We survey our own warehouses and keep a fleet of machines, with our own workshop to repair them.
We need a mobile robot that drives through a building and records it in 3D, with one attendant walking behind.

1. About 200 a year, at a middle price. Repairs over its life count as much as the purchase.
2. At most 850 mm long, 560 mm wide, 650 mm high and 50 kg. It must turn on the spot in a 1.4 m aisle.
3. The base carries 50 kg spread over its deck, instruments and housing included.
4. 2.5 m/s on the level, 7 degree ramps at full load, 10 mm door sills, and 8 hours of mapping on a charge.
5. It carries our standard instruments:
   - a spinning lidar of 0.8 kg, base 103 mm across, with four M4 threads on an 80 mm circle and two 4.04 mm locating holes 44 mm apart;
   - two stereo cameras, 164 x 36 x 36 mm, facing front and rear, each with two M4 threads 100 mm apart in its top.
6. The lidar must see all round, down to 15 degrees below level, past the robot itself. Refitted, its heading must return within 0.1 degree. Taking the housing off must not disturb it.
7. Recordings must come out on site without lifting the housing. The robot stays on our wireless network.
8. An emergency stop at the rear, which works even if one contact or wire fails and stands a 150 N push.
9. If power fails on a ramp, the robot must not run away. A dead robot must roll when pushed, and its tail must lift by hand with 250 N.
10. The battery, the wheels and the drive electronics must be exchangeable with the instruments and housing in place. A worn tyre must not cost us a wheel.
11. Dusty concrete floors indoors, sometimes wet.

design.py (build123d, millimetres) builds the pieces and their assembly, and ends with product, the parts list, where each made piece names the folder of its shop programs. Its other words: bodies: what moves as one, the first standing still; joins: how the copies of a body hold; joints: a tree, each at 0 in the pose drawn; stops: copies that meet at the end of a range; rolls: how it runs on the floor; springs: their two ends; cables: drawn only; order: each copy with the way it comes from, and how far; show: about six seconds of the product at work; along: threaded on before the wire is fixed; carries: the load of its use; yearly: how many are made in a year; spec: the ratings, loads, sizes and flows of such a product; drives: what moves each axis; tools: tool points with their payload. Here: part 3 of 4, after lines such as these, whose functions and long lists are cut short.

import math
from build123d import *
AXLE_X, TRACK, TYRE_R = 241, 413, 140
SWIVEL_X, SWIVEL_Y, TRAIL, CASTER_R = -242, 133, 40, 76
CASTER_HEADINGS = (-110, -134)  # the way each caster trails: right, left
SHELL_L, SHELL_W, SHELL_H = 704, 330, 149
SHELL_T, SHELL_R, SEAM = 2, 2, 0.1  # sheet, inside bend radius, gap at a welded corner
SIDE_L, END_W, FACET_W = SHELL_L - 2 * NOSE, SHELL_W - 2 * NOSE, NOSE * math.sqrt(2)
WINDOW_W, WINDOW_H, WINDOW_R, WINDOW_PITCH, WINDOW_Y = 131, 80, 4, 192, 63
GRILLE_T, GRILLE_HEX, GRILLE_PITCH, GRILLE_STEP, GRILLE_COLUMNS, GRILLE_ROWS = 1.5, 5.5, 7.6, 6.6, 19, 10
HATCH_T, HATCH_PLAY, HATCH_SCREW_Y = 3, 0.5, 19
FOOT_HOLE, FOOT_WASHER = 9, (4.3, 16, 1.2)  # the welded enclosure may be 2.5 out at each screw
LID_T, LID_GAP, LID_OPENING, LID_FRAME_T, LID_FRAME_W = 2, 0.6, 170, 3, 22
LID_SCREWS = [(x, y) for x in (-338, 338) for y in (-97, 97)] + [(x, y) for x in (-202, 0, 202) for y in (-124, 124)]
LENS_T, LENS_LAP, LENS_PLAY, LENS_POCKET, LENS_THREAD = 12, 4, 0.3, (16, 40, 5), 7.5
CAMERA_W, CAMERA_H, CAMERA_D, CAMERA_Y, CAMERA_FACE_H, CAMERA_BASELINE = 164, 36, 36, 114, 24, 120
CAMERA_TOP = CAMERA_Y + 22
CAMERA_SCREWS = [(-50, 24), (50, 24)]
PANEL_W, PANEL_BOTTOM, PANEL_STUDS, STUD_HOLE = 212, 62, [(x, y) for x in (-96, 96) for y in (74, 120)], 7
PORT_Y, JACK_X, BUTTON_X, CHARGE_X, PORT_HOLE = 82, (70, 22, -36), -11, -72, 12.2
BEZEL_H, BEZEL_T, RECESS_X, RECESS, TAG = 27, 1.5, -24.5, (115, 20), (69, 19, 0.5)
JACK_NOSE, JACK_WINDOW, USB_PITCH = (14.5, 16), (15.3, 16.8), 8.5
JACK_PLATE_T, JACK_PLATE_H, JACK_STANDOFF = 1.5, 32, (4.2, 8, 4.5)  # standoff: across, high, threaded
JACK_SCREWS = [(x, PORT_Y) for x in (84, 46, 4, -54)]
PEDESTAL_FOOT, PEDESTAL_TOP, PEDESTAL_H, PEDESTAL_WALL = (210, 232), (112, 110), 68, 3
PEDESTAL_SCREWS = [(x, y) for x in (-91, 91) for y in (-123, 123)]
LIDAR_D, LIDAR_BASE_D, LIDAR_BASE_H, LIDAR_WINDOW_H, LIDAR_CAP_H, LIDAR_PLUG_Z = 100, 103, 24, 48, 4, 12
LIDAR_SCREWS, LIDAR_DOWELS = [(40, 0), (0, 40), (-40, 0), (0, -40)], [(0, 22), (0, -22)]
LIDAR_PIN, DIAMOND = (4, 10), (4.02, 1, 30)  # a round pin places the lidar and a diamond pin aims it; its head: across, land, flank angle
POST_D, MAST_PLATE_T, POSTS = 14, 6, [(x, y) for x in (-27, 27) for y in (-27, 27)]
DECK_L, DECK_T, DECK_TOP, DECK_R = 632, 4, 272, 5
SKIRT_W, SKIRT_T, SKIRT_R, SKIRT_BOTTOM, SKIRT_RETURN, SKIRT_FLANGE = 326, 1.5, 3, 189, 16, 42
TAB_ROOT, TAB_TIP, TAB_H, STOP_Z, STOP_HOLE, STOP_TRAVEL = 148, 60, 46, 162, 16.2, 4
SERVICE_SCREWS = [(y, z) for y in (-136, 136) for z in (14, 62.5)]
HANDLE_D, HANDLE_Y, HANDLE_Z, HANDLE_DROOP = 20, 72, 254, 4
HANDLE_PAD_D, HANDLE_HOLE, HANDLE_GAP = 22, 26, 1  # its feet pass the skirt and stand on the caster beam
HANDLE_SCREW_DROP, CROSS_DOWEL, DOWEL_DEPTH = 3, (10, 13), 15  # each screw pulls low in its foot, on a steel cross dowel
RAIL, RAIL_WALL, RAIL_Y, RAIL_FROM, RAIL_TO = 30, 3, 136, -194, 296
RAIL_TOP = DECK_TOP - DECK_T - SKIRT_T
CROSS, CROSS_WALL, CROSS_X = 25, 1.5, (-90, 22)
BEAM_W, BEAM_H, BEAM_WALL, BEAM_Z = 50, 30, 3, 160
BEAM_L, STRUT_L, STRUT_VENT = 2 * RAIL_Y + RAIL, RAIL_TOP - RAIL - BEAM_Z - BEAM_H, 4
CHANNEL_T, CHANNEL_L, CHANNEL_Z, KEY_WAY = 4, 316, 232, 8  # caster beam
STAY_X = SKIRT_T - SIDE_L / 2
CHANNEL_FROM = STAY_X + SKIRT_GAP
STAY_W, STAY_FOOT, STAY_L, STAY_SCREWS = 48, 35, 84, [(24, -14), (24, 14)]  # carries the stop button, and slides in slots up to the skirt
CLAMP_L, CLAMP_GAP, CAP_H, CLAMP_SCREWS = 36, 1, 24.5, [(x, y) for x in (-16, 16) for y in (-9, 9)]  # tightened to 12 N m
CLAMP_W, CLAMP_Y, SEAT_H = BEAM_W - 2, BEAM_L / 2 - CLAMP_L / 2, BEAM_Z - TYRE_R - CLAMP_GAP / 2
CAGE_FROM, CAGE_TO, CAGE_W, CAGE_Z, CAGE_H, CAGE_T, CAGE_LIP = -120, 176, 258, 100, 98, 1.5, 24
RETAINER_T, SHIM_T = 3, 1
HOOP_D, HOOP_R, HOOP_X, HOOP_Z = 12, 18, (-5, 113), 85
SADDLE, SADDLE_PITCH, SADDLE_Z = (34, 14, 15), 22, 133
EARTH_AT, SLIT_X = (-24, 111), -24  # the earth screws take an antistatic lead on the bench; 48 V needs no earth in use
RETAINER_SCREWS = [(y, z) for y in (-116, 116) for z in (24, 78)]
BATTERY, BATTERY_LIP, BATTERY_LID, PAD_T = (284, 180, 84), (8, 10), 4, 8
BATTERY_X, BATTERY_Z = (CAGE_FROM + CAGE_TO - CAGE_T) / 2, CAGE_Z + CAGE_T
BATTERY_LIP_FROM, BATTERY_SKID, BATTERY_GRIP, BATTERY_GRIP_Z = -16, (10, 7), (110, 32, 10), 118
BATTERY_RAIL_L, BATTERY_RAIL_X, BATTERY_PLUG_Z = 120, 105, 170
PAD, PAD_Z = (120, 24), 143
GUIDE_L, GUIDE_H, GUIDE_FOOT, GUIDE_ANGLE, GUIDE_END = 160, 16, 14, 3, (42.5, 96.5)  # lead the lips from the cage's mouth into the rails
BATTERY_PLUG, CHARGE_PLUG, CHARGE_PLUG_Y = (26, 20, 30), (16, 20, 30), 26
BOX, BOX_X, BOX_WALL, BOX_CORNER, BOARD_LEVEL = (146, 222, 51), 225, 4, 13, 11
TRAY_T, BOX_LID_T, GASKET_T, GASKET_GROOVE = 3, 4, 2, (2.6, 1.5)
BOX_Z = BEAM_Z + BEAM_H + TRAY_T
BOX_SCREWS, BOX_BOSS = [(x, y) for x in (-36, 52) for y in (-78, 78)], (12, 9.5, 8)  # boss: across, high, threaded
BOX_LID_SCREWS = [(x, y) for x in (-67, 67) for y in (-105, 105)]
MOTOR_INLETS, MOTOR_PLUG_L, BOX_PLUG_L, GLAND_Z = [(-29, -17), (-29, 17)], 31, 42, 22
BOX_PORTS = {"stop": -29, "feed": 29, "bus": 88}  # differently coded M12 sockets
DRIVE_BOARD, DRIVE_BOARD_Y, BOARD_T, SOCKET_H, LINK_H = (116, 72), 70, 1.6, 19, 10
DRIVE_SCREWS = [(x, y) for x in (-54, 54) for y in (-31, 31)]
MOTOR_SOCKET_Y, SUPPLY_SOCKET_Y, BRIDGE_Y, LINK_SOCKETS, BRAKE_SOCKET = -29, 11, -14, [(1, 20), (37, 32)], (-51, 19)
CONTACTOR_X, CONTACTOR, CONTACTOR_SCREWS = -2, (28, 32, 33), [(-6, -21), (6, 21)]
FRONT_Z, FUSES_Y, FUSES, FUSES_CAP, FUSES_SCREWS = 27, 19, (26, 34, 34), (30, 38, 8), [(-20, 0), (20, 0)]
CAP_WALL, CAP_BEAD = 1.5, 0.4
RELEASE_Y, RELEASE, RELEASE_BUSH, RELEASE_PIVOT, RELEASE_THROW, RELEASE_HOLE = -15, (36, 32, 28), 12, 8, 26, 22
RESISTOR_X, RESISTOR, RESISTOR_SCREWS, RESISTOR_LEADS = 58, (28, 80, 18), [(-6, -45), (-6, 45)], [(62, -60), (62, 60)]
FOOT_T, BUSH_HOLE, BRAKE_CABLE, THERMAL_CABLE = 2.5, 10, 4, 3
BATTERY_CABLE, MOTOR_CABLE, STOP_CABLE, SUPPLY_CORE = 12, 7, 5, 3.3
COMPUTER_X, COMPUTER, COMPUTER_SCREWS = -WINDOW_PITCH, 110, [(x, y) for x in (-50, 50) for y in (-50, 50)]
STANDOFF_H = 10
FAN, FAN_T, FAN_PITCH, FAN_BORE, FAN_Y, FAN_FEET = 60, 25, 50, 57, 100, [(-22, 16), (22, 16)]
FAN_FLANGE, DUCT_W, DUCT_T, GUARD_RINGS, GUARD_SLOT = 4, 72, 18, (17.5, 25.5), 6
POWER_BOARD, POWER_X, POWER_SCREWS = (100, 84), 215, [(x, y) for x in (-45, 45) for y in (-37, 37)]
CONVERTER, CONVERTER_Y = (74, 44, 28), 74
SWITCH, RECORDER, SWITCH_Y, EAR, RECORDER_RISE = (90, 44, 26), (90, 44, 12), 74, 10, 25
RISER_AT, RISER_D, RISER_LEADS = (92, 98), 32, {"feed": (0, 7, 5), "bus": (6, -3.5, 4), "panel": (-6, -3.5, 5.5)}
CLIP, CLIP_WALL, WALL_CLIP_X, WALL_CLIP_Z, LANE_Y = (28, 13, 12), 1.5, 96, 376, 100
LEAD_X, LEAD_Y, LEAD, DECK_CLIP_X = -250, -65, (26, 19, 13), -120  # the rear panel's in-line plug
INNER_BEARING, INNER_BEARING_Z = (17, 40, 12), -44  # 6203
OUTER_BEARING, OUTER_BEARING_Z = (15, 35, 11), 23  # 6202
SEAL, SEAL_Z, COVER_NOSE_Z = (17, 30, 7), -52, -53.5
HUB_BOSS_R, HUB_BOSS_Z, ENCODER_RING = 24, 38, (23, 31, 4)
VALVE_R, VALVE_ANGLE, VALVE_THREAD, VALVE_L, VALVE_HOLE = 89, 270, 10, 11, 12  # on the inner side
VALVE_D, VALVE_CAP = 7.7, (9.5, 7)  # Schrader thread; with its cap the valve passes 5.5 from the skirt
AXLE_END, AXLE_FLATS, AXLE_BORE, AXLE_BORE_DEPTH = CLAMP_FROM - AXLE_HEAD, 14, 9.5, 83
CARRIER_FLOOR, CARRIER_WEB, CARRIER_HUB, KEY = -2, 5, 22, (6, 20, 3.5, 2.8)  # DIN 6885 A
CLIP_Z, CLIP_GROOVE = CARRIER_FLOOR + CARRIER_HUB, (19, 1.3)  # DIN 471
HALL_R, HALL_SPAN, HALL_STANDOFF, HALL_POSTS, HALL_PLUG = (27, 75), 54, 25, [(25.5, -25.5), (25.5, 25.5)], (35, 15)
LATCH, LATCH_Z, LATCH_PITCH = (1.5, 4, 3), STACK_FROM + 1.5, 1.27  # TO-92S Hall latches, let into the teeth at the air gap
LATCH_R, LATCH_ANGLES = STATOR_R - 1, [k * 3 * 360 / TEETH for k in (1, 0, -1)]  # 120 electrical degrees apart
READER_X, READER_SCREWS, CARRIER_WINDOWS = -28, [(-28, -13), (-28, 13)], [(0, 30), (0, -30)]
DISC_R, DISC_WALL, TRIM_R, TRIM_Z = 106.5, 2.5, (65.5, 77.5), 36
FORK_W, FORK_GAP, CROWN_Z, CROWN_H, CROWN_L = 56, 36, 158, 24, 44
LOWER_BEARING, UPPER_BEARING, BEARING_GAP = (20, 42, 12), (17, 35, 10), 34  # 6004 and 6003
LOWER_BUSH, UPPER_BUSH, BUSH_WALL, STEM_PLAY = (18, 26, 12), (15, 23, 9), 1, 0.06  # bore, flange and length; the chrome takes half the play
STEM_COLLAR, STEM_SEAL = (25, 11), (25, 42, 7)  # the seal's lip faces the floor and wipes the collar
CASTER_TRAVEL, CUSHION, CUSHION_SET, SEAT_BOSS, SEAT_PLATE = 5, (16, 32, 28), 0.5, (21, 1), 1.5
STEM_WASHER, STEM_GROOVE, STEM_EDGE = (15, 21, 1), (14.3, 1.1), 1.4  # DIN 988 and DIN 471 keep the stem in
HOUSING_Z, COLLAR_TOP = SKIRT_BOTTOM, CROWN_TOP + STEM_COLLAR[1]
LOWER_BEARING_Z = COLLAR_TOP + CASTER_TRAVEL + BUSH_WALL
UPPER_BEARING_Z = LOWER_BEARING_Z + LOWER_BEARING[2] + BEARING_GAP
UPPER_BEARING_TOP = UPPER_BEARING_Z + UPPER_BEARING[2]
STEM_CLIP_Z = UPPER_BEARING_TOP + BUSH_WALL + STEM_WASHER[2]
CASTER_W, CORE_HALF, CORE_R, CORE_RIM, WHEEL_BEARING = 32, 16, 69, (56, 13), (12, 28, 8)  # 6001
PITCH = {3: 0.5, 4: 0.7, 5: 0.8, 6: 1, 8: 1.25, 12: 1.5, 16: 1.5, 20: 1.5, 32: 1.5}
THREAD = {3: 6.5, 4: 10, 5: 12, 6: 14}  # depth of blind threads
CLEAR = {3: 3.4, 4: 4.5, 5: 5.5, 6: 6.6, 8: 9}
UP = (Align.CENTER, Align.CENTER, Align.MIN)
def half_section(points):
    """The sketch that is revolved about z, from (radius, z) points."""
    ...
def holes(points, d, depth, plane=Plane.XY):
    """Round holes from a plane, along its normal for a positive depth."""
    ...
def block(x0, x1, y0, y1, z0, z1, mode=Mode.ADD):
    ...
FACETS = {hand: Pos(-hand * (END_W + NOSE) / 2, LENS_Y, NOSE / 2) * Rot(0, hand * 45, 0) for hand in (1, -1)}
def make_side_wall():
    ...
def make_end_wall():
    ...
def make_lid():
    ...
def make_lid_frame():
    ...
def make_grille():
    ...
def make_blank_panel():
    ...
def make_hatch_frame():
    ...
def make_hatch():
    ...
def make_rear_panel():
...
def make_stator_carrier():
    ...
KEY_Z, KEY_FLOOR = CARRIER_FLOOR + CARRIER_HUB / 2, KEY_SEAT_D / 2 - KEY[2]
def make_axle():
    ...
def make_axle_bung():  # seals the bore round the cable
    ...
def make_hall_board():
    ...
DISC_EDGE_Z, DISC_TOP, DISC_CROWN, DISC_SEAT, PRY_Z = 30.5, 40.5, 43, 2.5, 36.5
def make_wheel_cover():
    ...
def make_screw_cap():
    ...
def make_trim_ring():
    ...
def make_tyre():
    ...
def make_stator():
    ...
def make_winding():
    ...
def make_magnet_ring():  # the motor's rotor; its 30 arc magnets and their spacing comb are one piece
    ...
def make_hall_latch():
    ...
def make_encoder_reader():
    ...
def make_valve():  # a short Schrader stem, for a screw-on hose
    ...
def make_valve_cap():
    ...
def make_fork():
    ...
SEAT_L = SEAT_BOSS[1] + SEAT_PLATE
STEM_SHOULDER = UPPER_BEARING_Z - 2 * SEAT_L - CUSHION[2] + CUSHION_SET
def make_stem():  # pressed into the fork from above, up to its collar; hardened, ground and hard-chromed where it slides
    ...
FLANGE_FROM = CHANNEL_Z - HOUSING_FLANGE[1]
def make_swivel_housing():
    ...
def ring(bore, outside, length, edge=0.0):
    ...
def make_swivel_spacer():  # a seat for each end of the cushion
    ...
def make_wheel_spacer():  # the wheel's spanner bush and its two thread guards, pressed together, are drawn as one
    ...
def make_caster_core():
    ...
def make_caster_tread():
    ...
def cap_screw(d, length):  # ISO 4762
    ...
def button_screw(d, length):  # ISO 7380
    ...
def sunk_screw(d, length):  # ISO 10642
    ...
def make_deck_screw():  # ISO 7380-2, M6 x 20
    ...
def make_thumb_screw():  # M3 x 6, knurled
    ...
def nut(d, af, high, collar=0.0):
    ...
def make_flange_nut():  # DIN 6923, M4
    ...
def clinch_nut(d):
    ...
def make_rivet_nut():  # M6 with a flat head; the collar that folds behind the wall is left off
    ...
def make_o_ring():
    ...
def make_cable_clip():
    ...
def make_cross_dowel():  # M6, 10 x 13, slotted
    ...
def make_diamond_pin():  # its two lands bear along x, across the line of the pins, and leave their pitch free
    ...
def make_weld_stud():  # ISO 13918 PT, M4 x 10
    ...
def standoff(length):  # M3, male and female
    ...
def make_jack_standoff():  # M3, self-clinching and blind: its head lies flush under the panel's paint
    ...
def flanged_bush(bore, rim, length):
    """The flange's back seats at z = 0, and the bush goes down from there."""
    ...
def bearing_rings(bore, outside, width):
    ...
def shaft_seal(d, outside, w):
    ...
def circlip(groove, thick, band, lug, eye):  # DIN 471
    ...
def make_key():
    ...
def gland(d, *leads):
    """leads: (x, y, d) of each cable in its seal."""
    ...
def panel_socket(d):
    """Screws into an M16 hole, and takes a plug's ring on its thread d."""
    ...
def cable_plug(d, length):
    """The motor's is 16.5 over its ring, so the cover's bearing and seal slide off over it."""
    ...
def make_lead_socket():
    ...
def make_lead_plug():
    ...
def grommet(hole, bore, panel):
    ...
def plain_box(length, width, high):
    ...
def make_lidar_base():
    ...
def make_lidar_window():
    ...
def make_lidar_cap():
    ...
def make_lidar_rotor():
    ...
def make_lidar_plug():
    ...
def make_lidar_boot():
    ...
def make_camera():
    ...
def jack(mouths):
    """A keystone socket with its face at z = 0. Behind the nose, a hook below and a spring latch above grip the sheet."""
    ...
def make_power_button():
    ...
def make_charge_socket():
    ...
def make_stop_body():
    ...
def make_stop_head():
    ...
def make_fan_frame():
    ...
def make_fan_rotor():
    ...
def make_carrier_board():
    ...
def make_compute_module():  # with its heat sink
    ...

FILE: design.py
def eared_unit(size, ribs=0, ports=0):
    length, width, high = size
    with BuildPart() as unit:
        Box(length, width, high, align=UP)
        Box(length + 2 * EAR, width - 16, 2, align=UP)
        holes(ears(size), CLEAR[3], 2)
        if ribs:
            with Locations((0, 0, high - 6)):
                with GridLocations(length / (ribs + 1), 0, ribs, 1):
                    Box(4, width, 6, align=UP, mode=Mode.SUBTRACT)
        if ports:
            with Locations((0, -width / 2, high / 2)):
                with GridLocations(16, 0, ports, 1):
                    Box(12, 20, 9, mode=Mode.SUBTRACT)
    return unit.part


def footed_unit(size, foot, screws):
    with BuildPart() as body:
        Box(*size, align=UP)
        Box(*foot, FOOT_T, align=UP)
        holes(screws, CLEAR[3], FOOT_T)
    return body.part


def cap_beads(z, mode):
    """The fuse cap snaps over a bead on each long side of its collar."""
    with Locations(*[(s * (FUSES_CAP[0] / 2 - CAP_WALL - 1 + CAP_BEAD), 0, z + 2) for s in (-1, 1)]):
        Cylinder(1, 12, rotation=(90, 0, 0), mode=mode)


def make_fuse_block():  # its flange seals on the outside of the wall at z = 0
    with BuildPart() as body:
        with BuildSketch():
            RectangleRounded(*FUSES[:2], 3)
        extrude(amount=-FUSES[2])
        with BuildSketch():
            RectangleRounded(*FUSES_CAP[:2], 3)
            SlotCenterToCenter(2 * FUSES_SCREWS[1][0], 8)
        extrude(amount=FOOT_T)
        holes(FUSES_SCREWS, CLEAR[3], FOOT_T)
        with BuildSketch(Plane.XY.offset(FOOT_T)):  # a collar for the cap
            RectangleRounded(*(size - 2 * CAP_WALL for size in FUSES_CAP[:2]), 1.5)
        extrude(amount=3)
        cap_beads(FOOT_T, Mode.ADD)
        with Locations((0, 0, FOOT_T + 3)):
            with GridLocations(0, 10, 1, 3):  # the three fuses
                Box(11, 4, 3, align=UP)
    return body.part


def make_fuse_cap():
    wide, high, deep = FUSES_CAP
    with BuildPart() as cap:
        with BuildSketch():
            RectangleRounded(wide, high, 3)
        extrude(amount=deep)
        with BuildSketch():
            RectangleRounded(wide - 2 * CAP_WALL, high - 2 * CAP_WALL, 1.5)
        extrude(amount=deep - CAP_WALL, mode=Mode.SUBTRACT)
        cap_beads(0, Mode.SUBTRACT)
    return cap.part

def make_release_switch():  # its case seals on the inside of the wall at z = 0
    with BuildPart() as case:
        Box(*RELEASE, align=(Align.CENTER, Align.CENTER, Align.MAX))
        Cylinder(6, RELEASE_BUSH, align=UP)
        holes([(0, 0)], 8.1, RELEASE_PIVOT - 4.05 - RELEASE_BUSH, Plane.XY.offset(RELEASE_BUSH))
    return case.part


def make_release_lever():  # about its pivot; the sleeve is pulled out to unlock it
    with BuildPart() as lever:
        revolve(half_section([(0, 0), (2, 0), (2, 7), (3.5, 7), (3.5, 20), (2.5, 21), (0, 21)]), Axis.Z)
        Sphere(4)
    return lever.part


CELL, CELL_PITCH, CELL_GRID = (18, 65), 20, (13, 8)


def make_battery_case():
    length, width, high = BATTERY
    with BuildPart() as case:
        with BuildSketch():
            RectangleRounded(length, width, 6)
        extrude(amount=high - BATTERY_LID)
        lips = width / 2 + BATTERY_LIP[0] - 2
        block(BATTERY_LIP_FROM, length / 2, -lips, lips, 0, BATTERY_LIP[1])
        with BuildSketch(Plane.XZ):  # the nose is a skid, and rides over the cage's edge
            Polygon((length / 2 - BATTERY_SKID[0], 0), (length / 2, 0), (length / 2, BATTERY_SKID[1]), align=None)
        extrude(amount=width, both=True, mode=Mode.SUBTRACT)
        wide, reach, bar = BATTERY_GRIP
        with BuildSketch(Plane((-length / 2, 0, BATTERY_GRIP_Z - BATTERY_Z))):
            RectangleRounded(2 * reach, wide, 12)
            RectangleRounded(2 * reach - bar, wide - bar, 7, mode=Mode.SUBTRACT)
        extrude(amount=bar / 2, both=True)
        with BuildSketch(Plane((-3, 0, 3))):
            RectangleRounded(length - 12, width - 6, 3)
        extrude(amount=high, mode=Mode.SUBTRACT)
        socket_z = BATTERY_PLUG_Z - BATTERY_Z
        block(-length / 2, 9.5 - length / 2, -13, CHARGE_PLUG_Y + 8, socket_z - 7.5, socket_z + 7.5)
        for y, size in ((0, BATTERY_PLUG), (CHARGE_PLUG_Y, CHARGE_PLUG)):
            extrude(Plane((-length / 2, y, socket_z), (0, -1, 0), (-1, 0, 0)) * battery_key(size), amount=-8, mode=Mode.SUBTRACT)
    return case.part


def battery_key(size, grip=0.0):
    with BuildSketch() as key:
        Rectangle(size[0] - 5 + grip, 10 + grip)
        chamfer(key.vertices().group_by(Axis.X)[-1], 3)
    return key.sketch


def make_battery_lid():
    with BuildPart() as lid:
        with BuildSketch():
            RectangleRounded(*BATTERY[:2], 6)
        extrude(amount=BATTERY_LID)
    return lid.part


def make_battery_cells():  # with their holder and bus plates
    with BuildPart() as cells:
        with GridLocations(CELL_PITCH, CELL_PITCH, *CELL_GRID):
            Cylinder(CELL[0] / 2, CELL[1] + 2, align=UP)
        with Locations((0, 0, 0), (0, 0, CELL[1] + 1)):
            Box(CELL_PITCH * CELL_GRID[0] + 4, CELL_PITCH * CELL_GRID[1] + 4, 2, align=UP)
    return cells.part


def make_battery_board():  # management board with its transistors and heat plate
    with BuildPart() as card:
        Box(150, 80, BOARD_T, align=UP)
        with Locations((25, 0, BOARD_T)):
            with GridLocations(14, 20, 6, 2):
                Box(10, 14, 3.5, align=UP)
        block(-18, 68, -20, 20, BOARD_T + 3.5, BOARD_T + 5)
    return card.part


def battery_plug(size):
    with BuildPart() as plug:
        extrude(battery_key(size, 0.05), amount=-7.5)
        Box(*size, align=UP)
    return plug.part


# ================================================================ places
def turned_about_z(place):
    return [place, Rot(0, 0, 180) * place]


def spread(place, points, z=0.0, flip=False):
    """Places at points on a face; flip turns a fastener's head to -z."""
    return [place * Pos(x, y, z) * Rot(180 * flip, 0, 0) for x, y in points]


HERE = Location()
SIDES = turned_about_z(Location(Plane((0, -SHELL_W / 2, DECK_TOP), (-1, 0, 0), (0, 1, 0))))  # right, left
ENDS = turned_about_z(Location(Plane((-SHELL_L / 2, 0, DECK_TOP), (0, 1, 0), (1, 0, 0))))  # rear, front
LAMPS = [end * FACETS[hand] for hand in (1, -1) for end in ENDS]
SKIRTS = [Rot(0, 0, a) * Location(Plane((0, -SKIRT_W / 2, SKIRT_BOTTOM), (-1, 0, 0), (0, 1, 0))) for a in (0, 180)]
WHEELS = [Pos(AXLE_X, 0, TYRE_R) * p for p in turned_about_z(Pos(0, -TRACK / 2, 0) * Rot(90, 0, 0))]
CASTERS = [Pos(SWIVEL_X, y, 0) * Rot(0, 0, a) for y, a in zip((-SWIVEL_Y, SWIVEL_Y), CASTER_HEADINGS)]
HOUSINGS = [Pos(SWIVEL_X, y, 0) for y in (-SWIVEL_Y, SWIVEL_Y)]
ROLLERS = [c * Pos(TRAIL, 0, CASTER_R) * Rot(90, 0, 0) for c in CASTERS]
CLAMPS = [Pos(AXLE_X, y, 0) for y in (-CLAMP_Y, CLAMP_Y)]
CAGE_SIDES = [Pos(0, s * CAGE_W / 2, 0) * Location(Plane((0, 0, 0), (-s, 0, 0), (0, s, 0))) for s in (-1, 1)]  # z points outward
CAGE_REAR = Location(Plane((CAGE_FROM, 0, CAGE_Z), (0, -1, 0), (-1, 0, 0)))
SADDLES = [side * Pos(-s * x, SADDLE_Z, SHIM_T + HOOP_D / 2 + SADDLE_AXIS) * Rot(0, 180, 0) for s, side in zip((-1, 1), CAGE_SIDES) for x in HOOP_X]
BATTERY_AT, BOX_AT, DECK_AT = Pos(BATTERY_X, 0, BATTERY_Z), Pos(BOX_X, 0, BOX_Z), Pos(0, 0, DECK_TOP)
DRIVES = [BOX_AT * Rot(0, 0, a) * Pos(0, DRIVE_BOARD_Y, BOARD_LEVEL) for a in (180, 0)]
BOX_REAR = BOX_AT * Pos(-BOX[0] / 2, 0, GLAND_Z) * Rot(0, -90, 0)
FUSES_AT, RELEASE_AT = (BOX_AT * FRONT_WALL.location * Pos(y, FRONT_Z, z) for y, z in ((FUSES_Y, 0), (RELEASE_Y, -BOX_WALL)))
LEVER_AT, PANEL_AT = RELEASE_AT * Pos(0, 0, RELEASE_PIVOT) * Rot(RELEASE_THROW / 2, 0, 0), ENDS[0] * Pos(0, 0, SHELL_T)
FAN_BRACKETS = [Pos(COMPUTER_X, 0, 0) * p for p in turned_about_z(Location(Plane((0, -FAN_Y, DECK_TOP), (-1, 0, 0), (0, 1, 0))))]
FANS = [Pos(COMPUTER_X, y, DECK_TOP + WINDOW_Y) * Rot(90, 0, 0) for y in (-FAN_Y, FAN_Y + FAN_T)]  # both blow to the left
LID_Z, LIDAR_Z = DECK_TOP + SHELL_H - LID_T, DECK_TOP + SHELL_H + PEDESTAL_H
PEDESTAL_AT, STOP_AT = Pos(0, 0, LID_Z + LID_T), Pos(-SIDE_L / 2, 0, STOP_Z) * Rot(0, -90, 0)
HANDLE_AT, PLUG_AT = Pos(-SIDE_L / 2 - HANDLE_GAP, 0, HANDLE_Z), Pos(-LIDAR_BASE_D / 2, 0, LIDAR_Z + LIDAR_PLUG_Z) * Rot(0, -90, 0)
HALL_Z, BOARD_Z = CARRIER_FLOOR - HALL_STANDOFF, DECK_TOP + STANDOFF_H
SPLICE = (24, 38, -7, 7, -16, CARRIER_FLOOR)
INLETS, STAY_AT = spread(BOX_AT, MOTOR_INLETS, 0, True), Pos(STAY_X, 0, CHANNEL_Z) * Rot(180, 0, 0)
BATTERY_PLUG_AT = Location(Plane((BATTERY_X - BATTERY[0] / 2, 0, BATTERY_PLUG_Z), (0, -1, 0), (-1, 0, 0)))
GRILLES = [side * Pos(s * WINDOW_PITCH, WINDOW_Y, SHELL_T) for s, side in zip((1, -1), SIDES)]
CROSS_BOTTOM = RAIL_TOP - (RAIL + CROSS) / 2
FRONT_COVER, LEAD_AT = Location(Plane((SIDE_L / 2, 0, SKIRT_BOTTOM), (0, 1, 0), (1, 0, 0))), DECK_AT * Pos(LEAD_X, LEAD_Y, 0)
PORTS, BEZEL_AT = {name: BOX_REAR * Pos(0, y, 0) for name, y in BOX_PORTS.items()}, ENDS[0] * Pos(0, 0, SHELL_T - BEZEL_T)
GUIDES = [Pos(GUIDE_END[0], s * GUIDE_END[1], BATTERY_Z) * Rot(0, 0, 90 - s * (90 + GUIDE_ANGLE)) * Pos(-s * GUIDE_L / 2, 0, 0) for s in (-1, 1)]
CLIPS = ([Pos(x, y, CROSS_BOTTOM) * Rot(0, 180, 90) for x in CROSS_X for y in (-LANE_Y, LANE_Y)] + [DECK_AT * Pos(DECK_CLIP_X, LEAD_Y, 0) * Rot(0, 0, 90)]
         + [side * Pos(x, WALL_CLIP_Z - DECK_TOP, SHELL_T) * Rot(0, 0, 90) for side in SIDES for x in (-WALL_CLIP_X, WALL_CLIP_X)])

if __name__ == "__main__":
    def each(places, piece):
        return [place * piece for place in places]

    def on(places, local):
        return [place * step for place in places for step in (local if isinstance(local, list) else [local])]

    def lift(z):
        return Pos(0, 0, z)

    inner_6203, outer_6203 = bearing_rings(*INNER_BEARING)
    inner_6202, outer_6202 = bearing_rings(*OUTER_BEARING)
    inner_6004, outer_6004 = bearing_rings(*LOWER_BEARING)
    inner_6003, outer_6003 = bearing_rings(*UPPER_BEARING)
    inner_6001, outer_6001 = bearing_rings(*WHEEL_BEARING)
    wheel_seats = [lift(-CORE_HALF), lift(CORE_HALF - WHEEL_BEARING[2])]
    m3x6, m3x8, m4x8, m4x12, m5x8, m5x12 = (button_screw(*size) for size in ((3, 6), (3, 8), (4, 8), (4, 12), (5, 8), (5, 12)))
    clinch_m4, clinch_m5, m12_socket, m12_plug = clinch_nut(4), clinch_nut(5), panel_socket(12), cable_plug(12, BOX_PLUG_L)
    along_y = Rot(-90, 0, 0)
    cage_nuts = [side * Pos(-s * x, z, -CAGE_T) * Rot(180, 0, 0) for s, side in zip((-1, 1), CAGE_SIDES) for x, z in SADDLE_SCREWS + [EARTH_AT]]
    assembly = Compound(children=[
        *each([Pos(RAIL_FROM, y, RAIL_TOP - RAIL / 2) * Location(Plane.YZ) for y in (-RAIL_Y, RAIL_Y)], make_rail()),  # Rail
        *each([Pos(x, -CROSS_L / 2, RAIL_TOP - RAIL / 2) * along_y for x in CROSS_X], make_cross_tube()),  # Cross tube
        lift(CHANNEL_Z) * make_caster_beam(),  # Caster beam-1
        *each([Pos((CHANNEL_FROM + RAIL_FROM) / 2, y, CHANNEL_Z + CHANNEL_T) * Rot(90, 0, 0) for y in (CHANNEL_T - CHANNEL_L / 2, CHANNEL_L / 2)], make_beam_end()),  # Beam end
        STAY_AT * make_stop_stay(),  # Stop stay-1
        *each(spread(STAY_AT, STAY_SCREWS, CHANNEL_T), clinch_m5),  # Stay nut
        *each(spread(STAY_AT, STAY_SCREWS, -CHANNEL_T, True), button_screw(5, 10)),  # Stay screw
        *each(spread(HERE, DECK_SCREWS, RAIL_TOP), make_rivet_nut()),  # Rail nut
        Pos(AXLE_X, -BEAM_L / 2, BEAM_Z + BEAM_H / 2) * along_y * make_axle_beam(),  # Axle beam-1
        *each([Pos(AXLE_X, y, BEAM_Z + BEAM_H) for y in (-RAIL_Y, RAIL_Y)], make_strut()),  # Strut
        *each(on(CLAMPS, lift(BEAM_Z) * Rot(180, 0, 0)), make_axle_seat()),  # Axle seat
        BOX_AT * lift(-TRAY_T) * make_controller_tray(),  # Controller tray-1
        *each([Pos(x, 0, HOOP_Z) for x in HOOP_X], make_hoop()),  # Hoop
        *each(on(CLAMPS, lift(TYRE_R - CLAMP_GAP / 2 - CAP_H)), make_axle_cap()),  # Axle cap
        *each(on(CLAMPS, spread(HERE, CLAMP_SCREWS, TYRE_R - CLAMP_GAP / 2 - CAP_H, True)), cap_screw(8, 40)),  # Clamp screw

        *each(WHEELS, make_axle()),  # Axle
        *each(on(WHEELS, lift(AXLE_END)), make_axle_bung()),  # Axle bung
        *each(on(WHEELS, Pos(KEY_FLOOR, 0, KEY_Z) * Rot(0, 90, 0)), make_key()),  # Key
        *each(WHEELS, make_stator_carrier()),  # Stator carrier
        *each(on(WHEELS, lift(CLIP_Z)), circlip(CLIP_GROOVE[0], 1.2, 2.6, 4, 2)),  # Circlip
        *each(WHEELS, make_stator()),  # Stator
        *each(WHEELS, make_winding()),  # Winding
        *each(on(WHEELS, [Rot(0, 0, a) * Pos(LATCH_R, 0, LATCH_Z) for a in LATCH_ANGLES]), make_hall_latch()),  # Hall latch
        *each(on(WHEELS, Pos(sum(SPLICE[:2]) / 2, 0, SPLICE[4])), plain_box(14, 14, SPLICE[5] - SPLICE[4])),  # Motor splice
        *each(on(WHEELS, spread(HERE, HALL_POSTS, CARRIER_FLOOR, True)), standoff(HALL_STANDOFF)),  # Hall standoff
        *each(on(WHEELS, lift(HALL_Z - BOARD_T)), make_hall_board()),  # Hall board
        *each(on(WHEELS, spread(HERE, HALL_POSTS, HALL_Z - BOARD_T, True)), m3x6),  # Hall screw
        *each(on(WHEELS, lift(WEB_TOP)), make_encoder_reader()),  # Encoder reader
        *each(on(WHEELS, spread(HERE, READER_SCREWS, WEB_TOP + 3)), m3x8),  # Reader screw
        *each(on(WHEELS, lift(OUTER_BEARING_Z - ENCODER_RING[2])), ring(2 * ENCODER_RING[0], 2 * ENCODER_RING[1], ENCODER_RING[2])),  # Encoder ring
        *each(on(WHEELS, lift(INNER_BEARING_Z)), inner_6203),  # Cover bearing inner
        *each(on(WHEELS, lift(INNER_BEARING_Z)), outer_6203),  # Cover bearing outer
        *each(on(WHEELS, lift(OUTER_BEARING_Z)), inner_6202),  # Rim bearing inner
        *each(on(WHEELS, lift(OUTER_BEARING_Z)), outer_6202),  # Rim bearing outer
        *each(on(WHEELS, lift(SEAL_Z)), shaft_seal(*SEAL)),  # Shaft seal
        *each(WHEELS, make_rim()),  # Rim
        *each(WHEELS, make_rotor_ring()),  # Rotor ring
        *each(WHEELS, make_magnet_ring()),  # Magnet ring
        *each(WHEELS, make_motor_cover()),  # Motor cover
        *each(on(WHEELS, lift(0.6 - RIM_FACE)), make_o_ring()),  # Cover O-ring
        *each(on(WHEELS, spread(HERE, MOTOR_SCREWS, COVER_FACE_Z, True)), cap_screw(5, 16)),  # Motor screw
        *each([WHEELS[0], Pos(0, TRACK, 0) * WHEELS[0]], make_tyre()),  # Tyre
        *each(on(WHEELS, spread(HERE, [VALVE_AT], -RIM_FACE, True)), make_valve()),  # Tyre valve
        *each(on(WHEELS, spread(HERE, [VALVE_AT], -RIM_FACE - VALVE_L, True)), make_valve_cap()),  # Valve cap
        *each(WHEELS, make_wheel_cover()),  # Wheel cover
        *each(on(WHEELS, lift(TRIM_Z)), make_trim_ring()),  # Trim ring
        *each(on(WHEELS, spread(HERE, DISC_SCREWS, RIM_FACE + DISC_SEAT)), m3x8),  # Wheel cover screw
        *each(on(WHEELS, spread(HERE, DISC_SCREWS, RIM_FACE + DISC_SEAT)), make_screw_cap()),  # Screw cap

        *each(HOUSINGS, make_swivel_housing()),  # Swivel housing
        *each(spread(HERE, CASTER_SCREWS, CHANNEL_Z + CHANNEL_T), clinch_m5),  # Housing nut
        *each(spread(HERE, CASTER_SCREWS, FLANGE_FROM, True), cap_screw(5, 16)),  # Housing screw
        *each(on(HOUSINGS, lift(HOUSING_Z + STEM_SEAL[2]) * Rot(180, 0, 0)), shaft_seal(*STEM_SEAL)),  # Stem seal
        *each(on(CASTERS, lift(LOWER_BEARING_Z)), inner_6004),  # Swivel bearing inner
        *each(on(CASTERS, lift(LOWER_BEARING_Z)), outer_6004),  # Swivel bearing outer
        *each(on(CASTERS, lift(LOWER_BEARING_Z) * Rot(180, 0, 0)), flanged_bush(*LOWER_BUSH)),  # Swivel bush
        *each(on(CASTERS, lift(UPPER_BEARING_Z)), inner_6003),  # Top bearing inner
        *each(on(CASTERS, lift(UPPER_BEARING_Z)), outer_6003),  # Top bearing outer
        *each(on(CASTERS, lift(UPPER_BEARING_TOP)), flanged_bush(*UPPER_BUSH)),  # Top bush
        *each(on(CASTERS, [lift(STEM_SHOULDER), lift(UPPER_BEARING_Z) * Rot(180, 0, 0)]), make_swivel_spacer()),  # Swivel spacer
        *each(on(CASTERS, lift(STEM_SHOULDER + SEAT_L - CUSHION_SET / 2)), ring(*CUSHION)),  # Cushion
        *each(CASTERS, make_stem()),  # Stem
        *each(on(CASTERS, lift(STEM_CLIP_Z - STEM_WASHER[2])), ring(*STEM_WASHER)),  # Stem washer
        *each(on(CASTERS, lift(STEM_CLIP_Z)), circlip(STEM_GROOVE[0], 1, 2.2, 3.6, 1.7)),  # Stem clip
        *each(CASTERS, make_fork()),  # Fork
        *each(on(ROLLERS, lift(FORK_W / 2)), sunk_screw(8, 55)),  # Caster axle
        *each(ROLLERS, make_wheel_spacer()),  # Wheel spacer
        *each(on(ROLLERS, wheel_seats), inner_6001),  # Caster bearing inner
        *each(on(ROLLERS, wheel_seats), outer_6001),  # Caster bearing outer
        *each(ROLLERS, make_caster_core()),  # Caster core
        *each(ROLLERS, make_caster_tread()),  # Caster tread

        lift(CAGE_Z) * make_cage(),  # Cage-1
        *each(cage_nuts + spread(CAGE_REAR, RETAINER_SCREWS, -CAGE_T, True), clinch_m5),  # Cage nut
        *each(on([Pos(BATTERY_RAIL_X, 0, BATTERY_Z)], [Rot(0, 0, a) * Pos(0, -BATTERY[1] / 2 - BATTERY_LIP[0] - 0.5, 0) for a in (0, 180)]), make_battery_rail()),  # Battery rail
        *each(GUIDES, make_battery_guide()),  # Battery guide
        *each(SADDLES, make_saddle()),  # Saddle
        *each(on(SADDLES, lift(SADDLE_AXIS + HOOP_D / 2)), make_saddle_shim()),  # Saddle shim
        *each(on(SADDLES, spread(HERE, [(-SADDLE_PITCH / 2, 0), (SADDLE_PITCH / 2, 0)], 0, True)), cap_screw(5, 20)),  # Saddle screw
        *each([side * Pos(-s * EARTH_AT[0], EARTH_AT[1], 0) for s, side in zip((-1, 1), CAGE_SIDES)], m5x8),  # Earth screw
        CAGE_REAR * make_retainer(),  # Retainer-1
        *each(spread(CAGE_REAR, RETAINER_SCREWS, RETAINER_T), m5x8),  # Retainer screw
        *each([Pos(x, 0, PAD_Z) * Location(Plane((0, 0, 0), (0, 1, 0), (s, 0, 0))) for x, s in ((CAGE_FROM, 1), (CAGE_TO - CAGE_T, -1))], make_battery_pad()),  # Battery pad
        BATTERY_AT * make_battery_case(),  # Battery case-1
        BATTERY_AT * lift(3) * make_battery_cells(),  # Battery cells-1
        BATTERY_AT * Pos(40, 0, CELL[1] + 6) * make_battery_board(),  # Battery board-1
        BATTERY_AT * lift(BATTERY[2] - BATTERY_LID) * make_battery_lid(),  # Battery lid-1
        BATTERY_PLUG_AT * battery_plug(BATTERY_PLUG),  # Battery plug-1
        Pos(0, CHARGE_PLUG_Y, 0) * BATTERY_PLUG_AT * battery_plug(CHARGE_PLUG),  # Charge plug-1

        BOX_AT * make_controller_box(),  # Controller box-1
        BOX_AT * lift(BOX[2] + GASKET_GROOVE[1] - GASKET_T) * make_controller_gasket(),  # Controller gasket-1
        BOX_AT * lift(BOX[2]) * make_controller_lid(),  # Controller lid-1
        *each(spread(BOX_AT, BOX_LID_SCREWS, BOX[2] + BOX_LID_T), sunk_screw(4, 12)),  # Controller lid screw
        *each(spread(BOX_AT, BOX_SCREWS, -TRAY_T, True), button_screw(5, 10)),  # Controller screw
        PORTS["stop"] * m12_socket,  # Stop socket-1
        PORTS["stop"] * m12_plug,  # Stop plug-1
        PORTS["feed"] * m12_socket,  # Feed socket-1
        PORTS["feed"] * m12_plug,  # Feed plug-1
        PORTS["bus"] * m12_socket,  # Bus socket-1
        PORTS["bus"] * m12_plug,  # Bus plug-1
        *each(INLETS, panel_socket(14)),  # Motor inlet
        *each(INLETS, cable_plug(14, MOTOR_PLUG_L)),  # Motor plug
        *each(CLIPS, make_cable_clip()),  # Cable clip
        BOX_REAR * gland(20, (0, 0, BATTERY_CABLE)),  # Battery gland-1
        *each(DRIVES, make_drive_board()),  # Drive board
        *each(on(DRIVES, Pos(0, BRIDGE_Y, BOX_WALL - BOARD_LEVEL)), plain_box(56, 14, BOARD_LEVEL - BOX_WALL)),  # Thermal pad
        *each(on(DRIVES, spread(HERE, DRIVE_SCREWS, BOARD_T)), m3x6),  # Drive board screw
        *each(on(DRIVES, Pos(0, MOTOR_SOCKET_Y, BOARD_T)), plain_box(46, 10, SOCKET_H)),  # Motor socket
        *each(on(DRIVES, Pos(0, SUPPLY_SOCKET_Y, BOARD_T)), plain_box(11, 6, SOCKET_H)),  # Supply socket
        *each(on(DRIVES, Pos(*BRAKE_SOCKET, BOARD_T)), plain_box(6, 11, SOCKET_H)),  # Brake socket
        *each(on(DRIVES, spread(HERE, LINK_SOCKETS, BOARD_T)), plain_box(18, 5, LINK_H)),  # CAN socket
        BOX_AT * Pos(CONTACTOR_X, 0, BOX_WALL) * footed_unit(CONTACTOR, (22, 50), CONTACTOR_SCREWS),  # Contactor-1
        *each(spread(BOX_AT, CONTACTOR_TAPS, BOX_WALL + FOOT_T), m3x6),  # Contactor screw
        FUSES_AT * make_fuse_block(),  # Fuse block-1
        FUSES_AT * lift(FOOT_T) * make_fuse_cap(),  # Fuse cap-1
        *each(spread(FUSES_AT, FUSES_SCREWS, FOOT_T), m3x6),  # Fuse block screw
        RELEASE_AT * make_release_switch(),  # Release switch-1
        LEVER_AT * make_release_lever(),  # Release lever-1
        RELEASE_AT * lift(BOX_WALL) * nut(12, 14, 2.5),  # Release nut-1
        BOX_AT * Pos(RESISTOR_X, 0, 0) * Rot(180, 0, 0) * footed_unit(RESISTOR, (RESISTOR[0], RESISTOR[1] + 2 * EAR), RESISTOR_SCREWS),  # Brake resistor-1
        *each(spread(BOX_AT, RESISTOR_TAPS, -FOOT_T, True), m3x6),  # Resistor screw
        *each(spread(BOX_AT, RESISTOR_LEADS, BOX_WALL, True), grommet(BUSH_HOLE, BRAKE_CABLE, BOX_WALL)),  # Resistor bush

        SKIRTS[0] * make_rear_skirt(),  # Rear skirt-1
        SKIRTS[1] * make_front_skirt(),  # Front skirt-1
        *each(spread(FRONT_COVER, SERVICE_SCREWS, -SKIRT_T, True), clinch_m4),  # Front cover nut
        FRONT_COVER * make_front_cover(),  # Front cover-1
        *each(spread(FRONT_COVER, SERVICE_SCREWS, SKIRT_T), m4x8),  # Front cover screw
        HANDLE_AT * make_handle(),  # Handle-1
        *each([HANDLE_AT * Pos(DOWEL_X, y, z - CROSS_DOWEL[1] / 2) * Rot(180, 0, 0) for y, z in HANDLE_SCREWS], make_cross_dowel()),  # Handle insert
        *each([HANDLE_AT * Pos(HANDLE_PAD + CHANNEL_T, y, z) * Rot(0, 90, 0) for y, z in HANDLE_SCREWS], cap_screw(6, 25)),  # Handle screw
        STOP_AT * make_stop_body(),  # Stop button-1
        STOP_AT * make_stop_head(),  # Stop button head-1
        STOP_AT * lift(-SKIRT_T - CHANNEL_T - 4) * nut(16, 19, 4),  # Stop button nut-1

        DECK_AT * lift(-DECK_T) * make_deck(),  # Deck-1
        *each(spread(DECK_AT, DECK_SCREWS), make_deck_screw()),  # Deck screw
        *each(spread(DECK_AT, FOOT_SCREWS, -DECK_T, True), clinch_m4),  # Deck nut
        DECK_AT * Pos(*RISER_AT, -DECK_T) * Rot(0, 180, 0) * gland(RISER_D, *[(-x, y, d) for x, y, d in RISER_LEADS.values()]),  # Deck gland-1
        DECK_AT * Pos(*RISER_AT, 0) * nut(RISER_D, 36, 3.5),  # Deck gland nut-1
        LEAD_AT * make_lead_socket(),  # Panel lead socket-1
        LEAD_AT * make_lead_plug(),  # Panel lead plug-1
        *each(spread(DECK_AT, DECK_STANDOFFS), standoff(STANDOFF_H)),  # Standoff

        *each(spread(Pos(POWER_X, 0, 0), POWER_SCREWS, BOARD_Z + BOARD_T), m3x6),  # Board screw
        *each(spread(Pos(COMPUTER_X, 0, 0), COMPUTER_SCREWS, BOARD_Z + BOARD_T + 2), m3x8),  # Computer screw
        Pos(COMPUTER_X, 0, BOARD_Z) * make_carrier_board(),  # Carrier board-1
        Pos(COMPUTER_X, 0, BOARD_Z + BOARD_T) * make_compute_module(),  # Compute module-1
        Pos(POWER_X, 0, BOARD_Z) * make_power_board(),  # Power board-1
        DECK_AT * Pos(POWER_X, CONVERTER_Y, 0) * eared_unit(CONVERTER, ribs=8),  # Computer converter-1
        DECK_AT * Pos(POWER_X, -CONVERTER_Y, 0) * eared_unit(CONVERTER, ribs=8),  # Sensor converter-1
        DECK_AT * Pos(0, -SWITCH_Y, 0) * eared_unit(SWITCH, ports=5),  # Ethernet switch-1
        *each(spread(DECK_AT, RECORDER_SCREWS), standoff(RECORDER_RISE)),  # Recorder standoff
        DECK_AT * Pos(0, SWITCH_Y, RECORDER_RISE) * eared_unit(RECORDER, ribs=10),  # Recording drive-1
        *each(spread(DECK_AT, RECORDER_SCREWS, RECORDER_RISE + 2), make_thumb_screw()),  # Recorder screw
        *each(spread(DECK_AT, UNIT_SCREWS + FAN_FOOT_SCREWS, 2), m3x6),  # Unit screw
        *each(FAN_BRACKETS, make_fan_bracket()),  # Fan bracket
        *each(FANS, make_fan_frame()),  # Fan
        *each(FANS, make_fan_rotor()),  # Fan rotor
        *each(on(FAN_BRACKETS, spread(Pos(0, WINDOW_Y, 0), FAN_SCREWS, SHELL_T)), m4x12),  # Fan screw
        *each(on(FAN_BRACKETS, [place * Rot(0, 0, math.copysign(15, x * y)) for place, (x, y) in zip(spread(Pos(0, WINDOW_Y, 0), FAN_SCREWS, -FAN_FLANGE, True), FAN_SCREWS)]),
              nut(4, 7, 3.2, 1.8)),  # Fan nut
        *each(spread(DECK_AT, POSTS), make_lidar_post()),  # Lidar post
        *each(spread(DECK_AT, POSTS, -DECK_T, True), m5x12),  # Post screw
        lift(LIDAR_Z - MAST_PLATE_T) * make_lidar_plate(),  # Lidar plate-1
        *each(spread(HERE, POSTS, LIDAR_Z - 0.1), sunk_screw(5, 16)),  # Plate screw
        Pos(*LIDAR_DOWELS[0], LIDAR_Z - MAST_PLATE_T) * Cylinder(LIDAR_PIN[0] / 2, LIDAR_PIN[1], align=UP),  # Lidar dowel-1
        Pos(*LIDAR_DOWELS[1], LIDAR_Z - MAST_PLATE_T) * make_diamond_pin(),  # Diamond pin-1
        *each(spread(HERE, LIDAR_SCREWS, LIDAR_Z - MAST_PLATE_T, True), cap_screw(4, 12)),  # Lidar screw
        lift(LIDAR_Z) * make_lidar_base(),  # Lidar base-1
        lift(LIDAR_Z + LIDAR_BASE_H) * make_lidar_rotor(),  # Lidar rotor-1
        lift(LIDAR_Z + LIDAR_BASE_H) * make_lidar_window(),  # Lidar window-1
        lift(LIDAR_Z + LIDAR_BASE_H + LIDAR_WINDOW_H) * make_lidar_cap(),  # Lidar cap-1
        PLUG_AT * make_lidar_plug(),  # Lidar plug-1
        PLUG_AT * make_lidar_boot(),  # Lidar plug boot-1

        *each(SIDES, make_side_wall()),  # Side wall
        *each(ENDS, make_end_wall()),  # End wall
        *each(spread(DECK_AT, FOOT_SCREWS, SHELL_T), ring(*FOOT_WASHER)),  # Wall washer
        *each(spread(DECK_AT, FOOT_SCREWS, SHELL_T + FOOT_WASHER[2]), m4x12),  # Wall screw
        *each(GRILLES, make_grille()),  # Grille
        *each(on(GRILLES, [lift(GRILLE_T), lift(GRILLE_T + DUCT_T)]), make_fan_duct()),  # Fan duct
        *each([side * Pos(s * WINDOW_PITCH, WINDOW_Y, SHELL_T) for s, side in zip((-1, 1), SIDES)], make_blank_panel()),  # Blank panel
        *each(on(SIDES, Pos(0, WINDOW_Y, SHELL_T)), make_hatch_frame()),  # Hatch frame
        *each(on(SIDES, Pos(0, WINDOW_Y + HATCH_SCREW_Y, 2 * SHELL_T)), clinch_m4),  # Hatch nut
        *each(on(SIDES, Pos(0, WINDOW_Y, SHELL_T - HATCH_T)), make_hatch()),  # Hatch
        *each(on(SIDES, spread(HERE, [(0, WINDOW_Y + HATCH_SCREW_Y)], SHELL_T - HATCH_T, True)), m4x8),  # Hatch screw
        *each(on(SIDES, Pos(0, WINDOW_Y - 12, SHELL_T)), plain_box(90, 20, 1)),  # Antenna
        *each(LAMPS[:2], make_right_lens()),  # Right lens
        *each(LAMPS[2:], make_left_lens()),  # Left lens
        *each(on(LAMPS, lift(LENS_T + BOARD_T) * Rot(0, 180, 0)), make_light_board()),  # Light board
        *each(on(LAMPS, spread(HERE, LIGHT_SCREWS, LENS_T + BOARD_T)), m3x8),  # Light screw
        *each(on(ENDS, spread(HERE, PANEL_STUDS, SHELL_T)), make_weld_stud()),  # Panel stud
        *each(on(ENDS, spread(HERE, PANEL_STUDS, 2 * SHELL_T)), make_flange_nut()),  # Panel nut
        PANEL_AT * make_rear_panel(),  # Rear panel-1
        ENDS[1] * lift(SHELL_T) * make_front_panel(),  # Front panel-1
        *each(on(ENDS, lift(SHELL_T)), make_camera()),  # Camera
        *each(on(ENDS, [Pos(x, CAMERA_TOP + SHELL_T, SHELL_T + z) * along_y for x, z in CAMERA_SCREWS]), m4x8),  # Camera screw
        ENDS[0] * Pos(0, CAMERA_Y, SHELL_T - TAG[2]) * make_rating_plate(),  # Rating plate-1
        BEZEL_AT * make_port_bezel(),  # Port bezel-1
        *each(spread(PANEL_AT, JACK_SCREWS), make_jack_standoff()),  # Keystone standoff
        PANEL_AT * lift(JACK_STANDOFF[1]) * make_keystone_plate(),  # Keystone plate-1
        *each(spread(PANEL_AT, JACK_SCREWS, JACK_STANDOFF[1] + JACK_PLATE_T), button_screw(3, 5)),  # Keystone screw
        PANEL_AT * Pos(JACK_X[0], PORT_Y, 0) * jack([(11.8, 8, -1), (5, 4, 4)]),  # Network socket-1
        *each(spread(PANEL_AT, [(x, PORT_Y) for x in JACK_X[1:]]), jack([(12.5, 5, s * USB_PITCH / 2) for s in (-1, 1)])),  # USB socket
        PANEL_AT * Pos(BUTTON_X, PORT_Y, 0) * make_power_button(),  # Power button-1
        PANEL_AT * Pos(CHARGE_X, PORT_Y, 0) * make_charge_socket(),  # Charge socket-1
        *each(spread(ENDS[0], [(BUTTON_X, PORT_Y), (CHARGE_X, PORT_Y)], 2 * SHELL_T), nut(12, 14, 2.5)),  # Socket nut
        lift(LID_Z - LID_FRAME_T) * make_lid_frame(),  # Lid frame-1
        *each(spread(HERE, LID_SCREWS, LID_Z - LID_FRAME_T, True), clinch_m4),  # Lid nut
        *each(spread(HERE, PEDESTAL_SCREWS, LID_Z - LID_FRAME_T, True), clinch_m5),  # Pedestal nut
        lift(LID_Z) * make_lid(),  # Lid-1
        *each(spread(PEDESTAL_AT, LID_SCREWS), m4x8),  # Lid screw
        PEDESTAL_AT * make_pedestal(),  # Pedestal-1
        *each(spread(PEDESTAL_AT, PEDESTAL_SCREWS, EAR_T), button_screw(5, 10)),  # Pedestal screw
        PEDESTAL_AT * SCOOP.location * Pos(0, CABLE_ENTRY, -PEDESTAL_WALL) * grommet(CABLE_HOLE, 8, PEDESTAL_WALL),  # Pedestal grommet-1
    ])


# ================================================================ the product
WHITE, BLACK, SILVER = "#f2f3f6 paint", "#1b1b1d paint", "aluminium"
ALU_SHEET, ALU_BAR, STEEL, STEEL_SHEET = "aluminium 5052-H32", "aluminium 6061-T6", "mild steel S235", "steel DC01"
MADE = [
    (ALU_SHEET, WHITE, ["Side wall", "End wall", "Lid", "Lid frame", "Grille", "Blank panel", "Hatch frame", "Rating plate"]),
    (ALU_SHEET, BLACK, ["Deck", "Rear panel", "Front panel"]),
    (ALU_SHEET, "#303236 paint", ["Port bezel"]),
    (ALU_SHEET, SILVER, ["Fan bracket", "Lidar plate"]),
    (ALU_BAR, SILVER, ["Lidar post", "Stator carrier", "Swivel housing", "Swivel spacer"]),
    (ALU_BAR, BLACK, ["Saddle"]),
    ("aluminium A356", "#2a2a2c paint", ["Rim", "Motor cover"]),
    ("aluminium A356", "#d5d6d8 paint", ["Fork"]),
    (STEEL, BLACK, ["Rail", "Cross tube", "Caster beam", "Beam end", "Stop stay", "Axle beam", "Strut", "Axle seat", "Controller tray", "Hoop", "Retainer"]),
    (STEEL, "zinc steel", ["Axle cap"]),
    (STEEL, "blackened steel", ["Rotor ring"]),
    (STEEL_SHEET, BLACK, ["Rear skirt", "Front skirt", "Front cover", "Cage", "Battery rail", "Battery guide"]),
    (STEEL_SHEET, "zinc steel", ["Saddle shim", "Keystone plate"]),
    ("alloy steel 42CrMo4", "blackened steel", ["Axle"]),
    ("alloy steel 42CrMo4", "chrome", ["Stem"]),
    ("ABS", "#eef0f4 plastic", ["Wheel cover"]),
    ("ABS", "#74777f plastic", ["Trim ring"]),
    ("ABS", "#26262a plastic", ["Hatch"]),
    ("ABS", "#f2f3f6 plastic", ["Pedestal"]),
    ("PA12", "#1b1b1d plastic", ["Handle"]),
    ("acrylic", "#d4fbe8 plastic", ["Right lens", "Left lens"]),
    ("foam", "black foam", ["Battery pad"]),  # closed cells
    ("foam", "white foam", ["Fan duct"]),
    ("FR4", "green plastic", ["Drive board", "Power board", "Hall board", "Light board"]),
]
# Every screw in metal goes in with medium threadlocker, those through the controller's floor with thread sealant,
# and the drive wheels' outer bearing rings with retaining compound; none of it is drawn
STANDARD = {
    "ISO7380 M3x5": ["Keystone screw"],
    "ISO7380 M3x6": ["Hall screw", "Drive board screw", "Contactor screw", "Fuse block screw", "Resistor screw", "Board screw", "Unit screw"],
    "ISO7380 M3x8": ["Reader screw", "Wheel cover screw", "Light screw", "Computer screw"],
    "ISO7380 M4x8": ["Hatch screw", "Camera screw", "Lid screw", "Front cover screw"], "ISO7380 M4x12": ["Wall screw", "Fan screw"],
    "ISO7380 M5x8": ["Retainer screw", "Earth screw"], "ISO7380 M5x10": ["Pedestal screw", "Stay screw", "Controller screw"], "ISO7380 M5x12": ["Post screw"],
    "ISO10511 M4": ["Fan nut"], "ORING 160x1.5": ["Cover O-ring"],
    "ISO4762 M4x12": ["Lidar screw"], "ISO4762 M5x16": ["Motor screw", "Housing screw"], "ISO4762 M5x20": ["Saddle screw"],
    "ISO4762 M6x25": ["Handle screw"], "ISO4762 M8x40": ["Clamp screw"],
    "ISO10642 M4x12": ["Controller lid screw"], "ISO10642 M5x16": ["Plate screw"], "ISO10642 M8x55": ["Caster axle"],
    "ISO2338 4x10": ["Lidar dowel"], "CLINCH M4": ["Deck nut", "Hatch nut", "Lid nut", "Front cover nut"], "CLINCH M5": ["Cage nut", "Pedestal nut", "Stay nut", "Housing nut"],
    "BEARING 6203": ["Cover bearing inner", "Cover bearing outer"], "BEARING 6202": ["Rim bearing inner", "Rim bearing outer"],
    "BEARING 6004": ["Swivel bearing inner", "Swivel bearing outer"], "BEARING 6003": ["Top bearing inner", "Top bearing outer"],
}


def thread(male, d, z0, z1, at=(0, 0), pitch=None):
    return {"male": male, "d": d, "pitch": pitch or PITCH[d], "from": [*at, z0], "to": [*at, z1]}


def unit(name, material, finish, grams, threads=None):
    return {"bought": name, "material": material, "finish": finish, "grams": grams, **({"threads": threads} if threads else {})}


def standoff_unit(length, grams):
    return unit(f"male-female hexagon standoff M3 x {length} + 6, brass", "brass", "brass", grams, [thread(True, 3, 0, -6), thread(False, 3, length, length - 7)])


def socket_unit(name, d, grams):
    return unit(f"sealed panel socket, M16 x 1.5 mount, {name}, with leads", "brass", "nickel", grams, [thread(True, 16, 0, -8), thread(True, d, 11, 3, pitch=1)])


def plug_unit(name, d):
    return unit(f"sealed cable plug with M{d} x 1 ring, {name}", "pa6", "black plastic", 14, [thread(False, d, 4, 12, pitch=1)])


BOX_THREADS = ([thread(False, 4, BOX[2], BOX[2] - THREAD[4], p) for p in BOX_LID_SCREWS] + [thread(False, 5, 0, BOX_BOSS[2], p) for p in BOX_SCREWS]
               + [thread(False, 3, BOARD_LEVEL, BOARD_LEVEL - THREAD[3], p) for p in BOARD_TAPS] + [thread(False, 3, BOX_WALL, 0, p) for p in CONTACTOR_TAPS + RESISTOR_TAPS]
               + [thread(False, 16, 0, BOX_WALL, p) for p in MOTOR_INLETS]
               + [{"male": False, "d": 3, "pitch": PITCH[3], "from": [BOX[0] / 2, y, z], "to": [BOX[0] / 2 - BOX_WALL, y, z]} for y, z in FUSES_TAPS]
               + [{"male": False, "d": d, "pitch": PITCH[d], "from": [-BOX[0] / 2, y, GLAND_Z], "to": [BOX_WALL - BOX[0] / 2, y, GLAND_Z]} for y, d in WALL_TAPS])
BOX_LID = "lid of the die-cast box 222 x 146, with its silicone seal"
CASTER_WHEEL = "caster wheel 152 x 32, grey polyurethane tread, two sealed 6001 bearings, spanner bush 36 for M8, 130 kg"
MOTOR_PINS, STOP_PINS, FEED_PINS, BUS_PINS = "keyed, 3 pins 20 A and 8 signals", "B-coded, 4 pins 4 A", "T-coded, 63 V 12 A", "A-coded, 5 pins"
MOTOR = "frameless outer-rotor motor set 48 V 250 W, 27 slots, three teeth notched for Hall latches, 30 magnets N42SH, 10 N m rated, 25 N m peak"
ENCODER = "magnetic encoder ring and reader 62, 4096 steps, 5 V"
PACK = "lithium-ion battery pack 48 V 28 Ah, 13S8P, with grip, protection board, thermistors, 40 A fuse, enable input and fused charge port with a diode"
LIDAR = "32-channel spinning lidar 12 V 10 W, Ethernet"
JETSON = "embedded computer 19 V 60 W, 275 TOPS, with carrier board, wireless card and heat sink"
STOP = "emergency stop button 16 mm, 30 mm head, low profile, twist release, 2 NC"
BLOWER, PLUG = "axial fan 60 x 60 x 25, 12 V 2 W, 38 m3/h", "lidar cable plug, 9 pins, screw lock"
FUSE_HOLDER = "sealed panel fuse block 58 V, IP67, with snap cap, return bar and terminals, blade fuses 5 A, 2 A and 2 A"
TOGGLE, BUSH_METAL = "sealed toggle switch M12, on-off, 4 poles 25 A, lever locks at both ends", "mild steel strip with sintered bronze and PTFE lining"
UNITS = {
    "Stator": unit(MOTOR, "electrical steel", "dark grey steel", 1200),
    "Winding": unit(MOTOR, "copper", "copper", 520),
    "Magnet ring": unit(MOTOR, "neodymium", "nickel", 290),
    "Hall latch": unit("bipolar Hall latch SS41F, TO-92S, 5 V, open collector, 4 mT", "epoxy", "black plastic", 0.1),
    "Motor splice": unit("potted splice block, 3 phases 20 A and 8 signals", "pa6", "yellow plastic", 6),
    "Encoder ring": unit(ENCODER, "ferrite", "dark grey plastic", 20),
    "Encoder reader": unit(ENCODER, "pbt", "black plastic", 5),
    "Tyre": unit("tubeless tyre 280 x 76, 190 bead, 2.5 bar, 90 kg", "rubber", "#2e2b2a rubber", 750),
    "Tyre valve": unit("screw-in tubeless Schrader valve M6 x 21 with seal", "brass", "brass", 5, [thread(True, 6, 0, -VALVE_THREAD), thread(True, VALVE_D, VALVE_L, 4, pitch=0.8)]),
    "Valve cap": unit("low Schrader valve cap", "PP", "black plastic", 0.3, [thread(False, VALVE_D, 1 - VALVE_CAP[1], 0, pitch=0.8)]),
    "Screw cap": unit("tapered push-in hole plug 6.3 x 6, white", "LDPE", "#eef0f4 plastic", 0.1),
    "Shaft seal": unit("rotary shaft seal 17 x 30 x 7, type A, nbr", "rubber", "black rubber", 7.4),
    "Circlip": unit("shaft circlip DIN 471 20 x 1.2, groove 19 x 1.3", "spring steel", "blackened spring steel", 1.3),
    "Key": unit("parallel key DIN6885 A 6 x 6 x 20, steel C45", "steel C45", "bright steel", 5.3),
    "Cushion": unit("polyurethane spring 32 x 16 x 28, 65 Shore A, 80 N/mm", "rubber", "black rubber", 20),
    "Swivel bush": unit("flanged composite bush 18 x 20 x 12, flange 26", BUSH_METAL, "tin-plated steel", 7),
    "Top bush": unit("flanged composite bush 15 x 17 x 9, flange 23", BUSH_METAL, "tin-plated steel", 4.8),
    "Stem seal": unit("rotary shaft seal 25 x 42 x 7, type A, nbr, packed with grease", "rubber", "black rubber", 12),
    "Stem washer": unit("shim ring DIN 988 15 x 21 x 1, steel", "steel", "bright steel", 1.3),
    "Stem clip": unit("shaft circlip DIN 471 15 x 1, groove 14.3 x 1.1", "spring steel", "blackened spring steel", 0.7),
    "Wall washer": unit("large or penny washer M4, 16 x 1.2, zinc steel", "mild steel", "zinc steel", 1.8),
    "Deck screw": unit("flanged button head screw M6 x 20, ISO 7380-2, class 10.9", "steel", "zinc steel", 6.4, [thread(True, 6, 0, -20)]),
    "Keystone standoff": unit("self-clinching blind post BSO-M3-8, flush head, for a 4.2 +0.08 hole, steel", "steel", "zinc steel", 0.7, [thread(False, 3, JACK_STANDOFF[1], JACK_STANDOFF[1] - JACK_STANDOFF[2])]),
    "Caster core": unit(CASTER_WHEEL, "pa6", "#6c7078 plastic", 380),
    "Caster tread": unit(CASTER_WHEEL, "TPU", "#9a9694 rubber", 140),
    "Caster bearing inner": unit(CASTER_WHEEL, "steel", "bright steel", 7),
    "Caster bearing outer": unit(CASTER_WHEEL, "steel", "bright steel", 15),
    "Wheel spacer": unit(CASTER_WHEEL, "steel", "zinc steel", 30),
    "Handle insert": unit("cross dowel barrel nut M6, 10 x 13, slotted, steel", STEEL, "zinc steel", 6.2,
                          [{"male": False, "d": 6, "pitch": PITCH[6], "from": [-CROSS_DOWEL[0] / 2, 0, -CROSS_DOWEL[1] / 2], "to": [CROSS_DOWEL[0] / 2, 0, -CROSS_DOWEL[1] / 2]}]),
    "Controller box": unit("sealed die-cast aluminium box 222 x 146 x 55, IP66, with floor bosses, machined and tapped by its supplier", "aluminium A380", "aluminium", 780, BOX_THREADS),
    "Controller lid": unit(BOX_LID, "aluminium A380", "aluminium", 340),
    "Controller gasket": unit(BOX_LID, "silicone", "black rubber", 3),
    "Rail nut": unit("blind rivet nut M6, flat head, sheet 0.5-3, steel", "zinc steel", "zinc steel", 4.3, [thread(False, 6, -7.5, -14)]),
    "Axle bung": unit("rubber cable bush 10 x 7 x 12 with a flange", "rubber", "black rubber", 0.9),
    "Cable clip": unit("self-adhesive cable clip 28 x 13", "pa6", "white plastic", 1.6),
    "Motor inlet": socket_unit(MOTOR_PINS, 14, 18), "Motor plug": plug_unit(MOTOR_PINS, 14),
    "Stop socket": socket_unit(STOP_PINS, 12, 16), "Stop plug": plug_unit(STOP_PINS, 12),
    "Feed socket": socket_unit(FEED_PINS, 12, 16), "Feed plug": plug_unit(FEED_PINS, 12),
    "Bus socket": socket_unit(BUS_PINS, 12, 16), "Bus plug": plug_unit(BUS_PINS, 12),
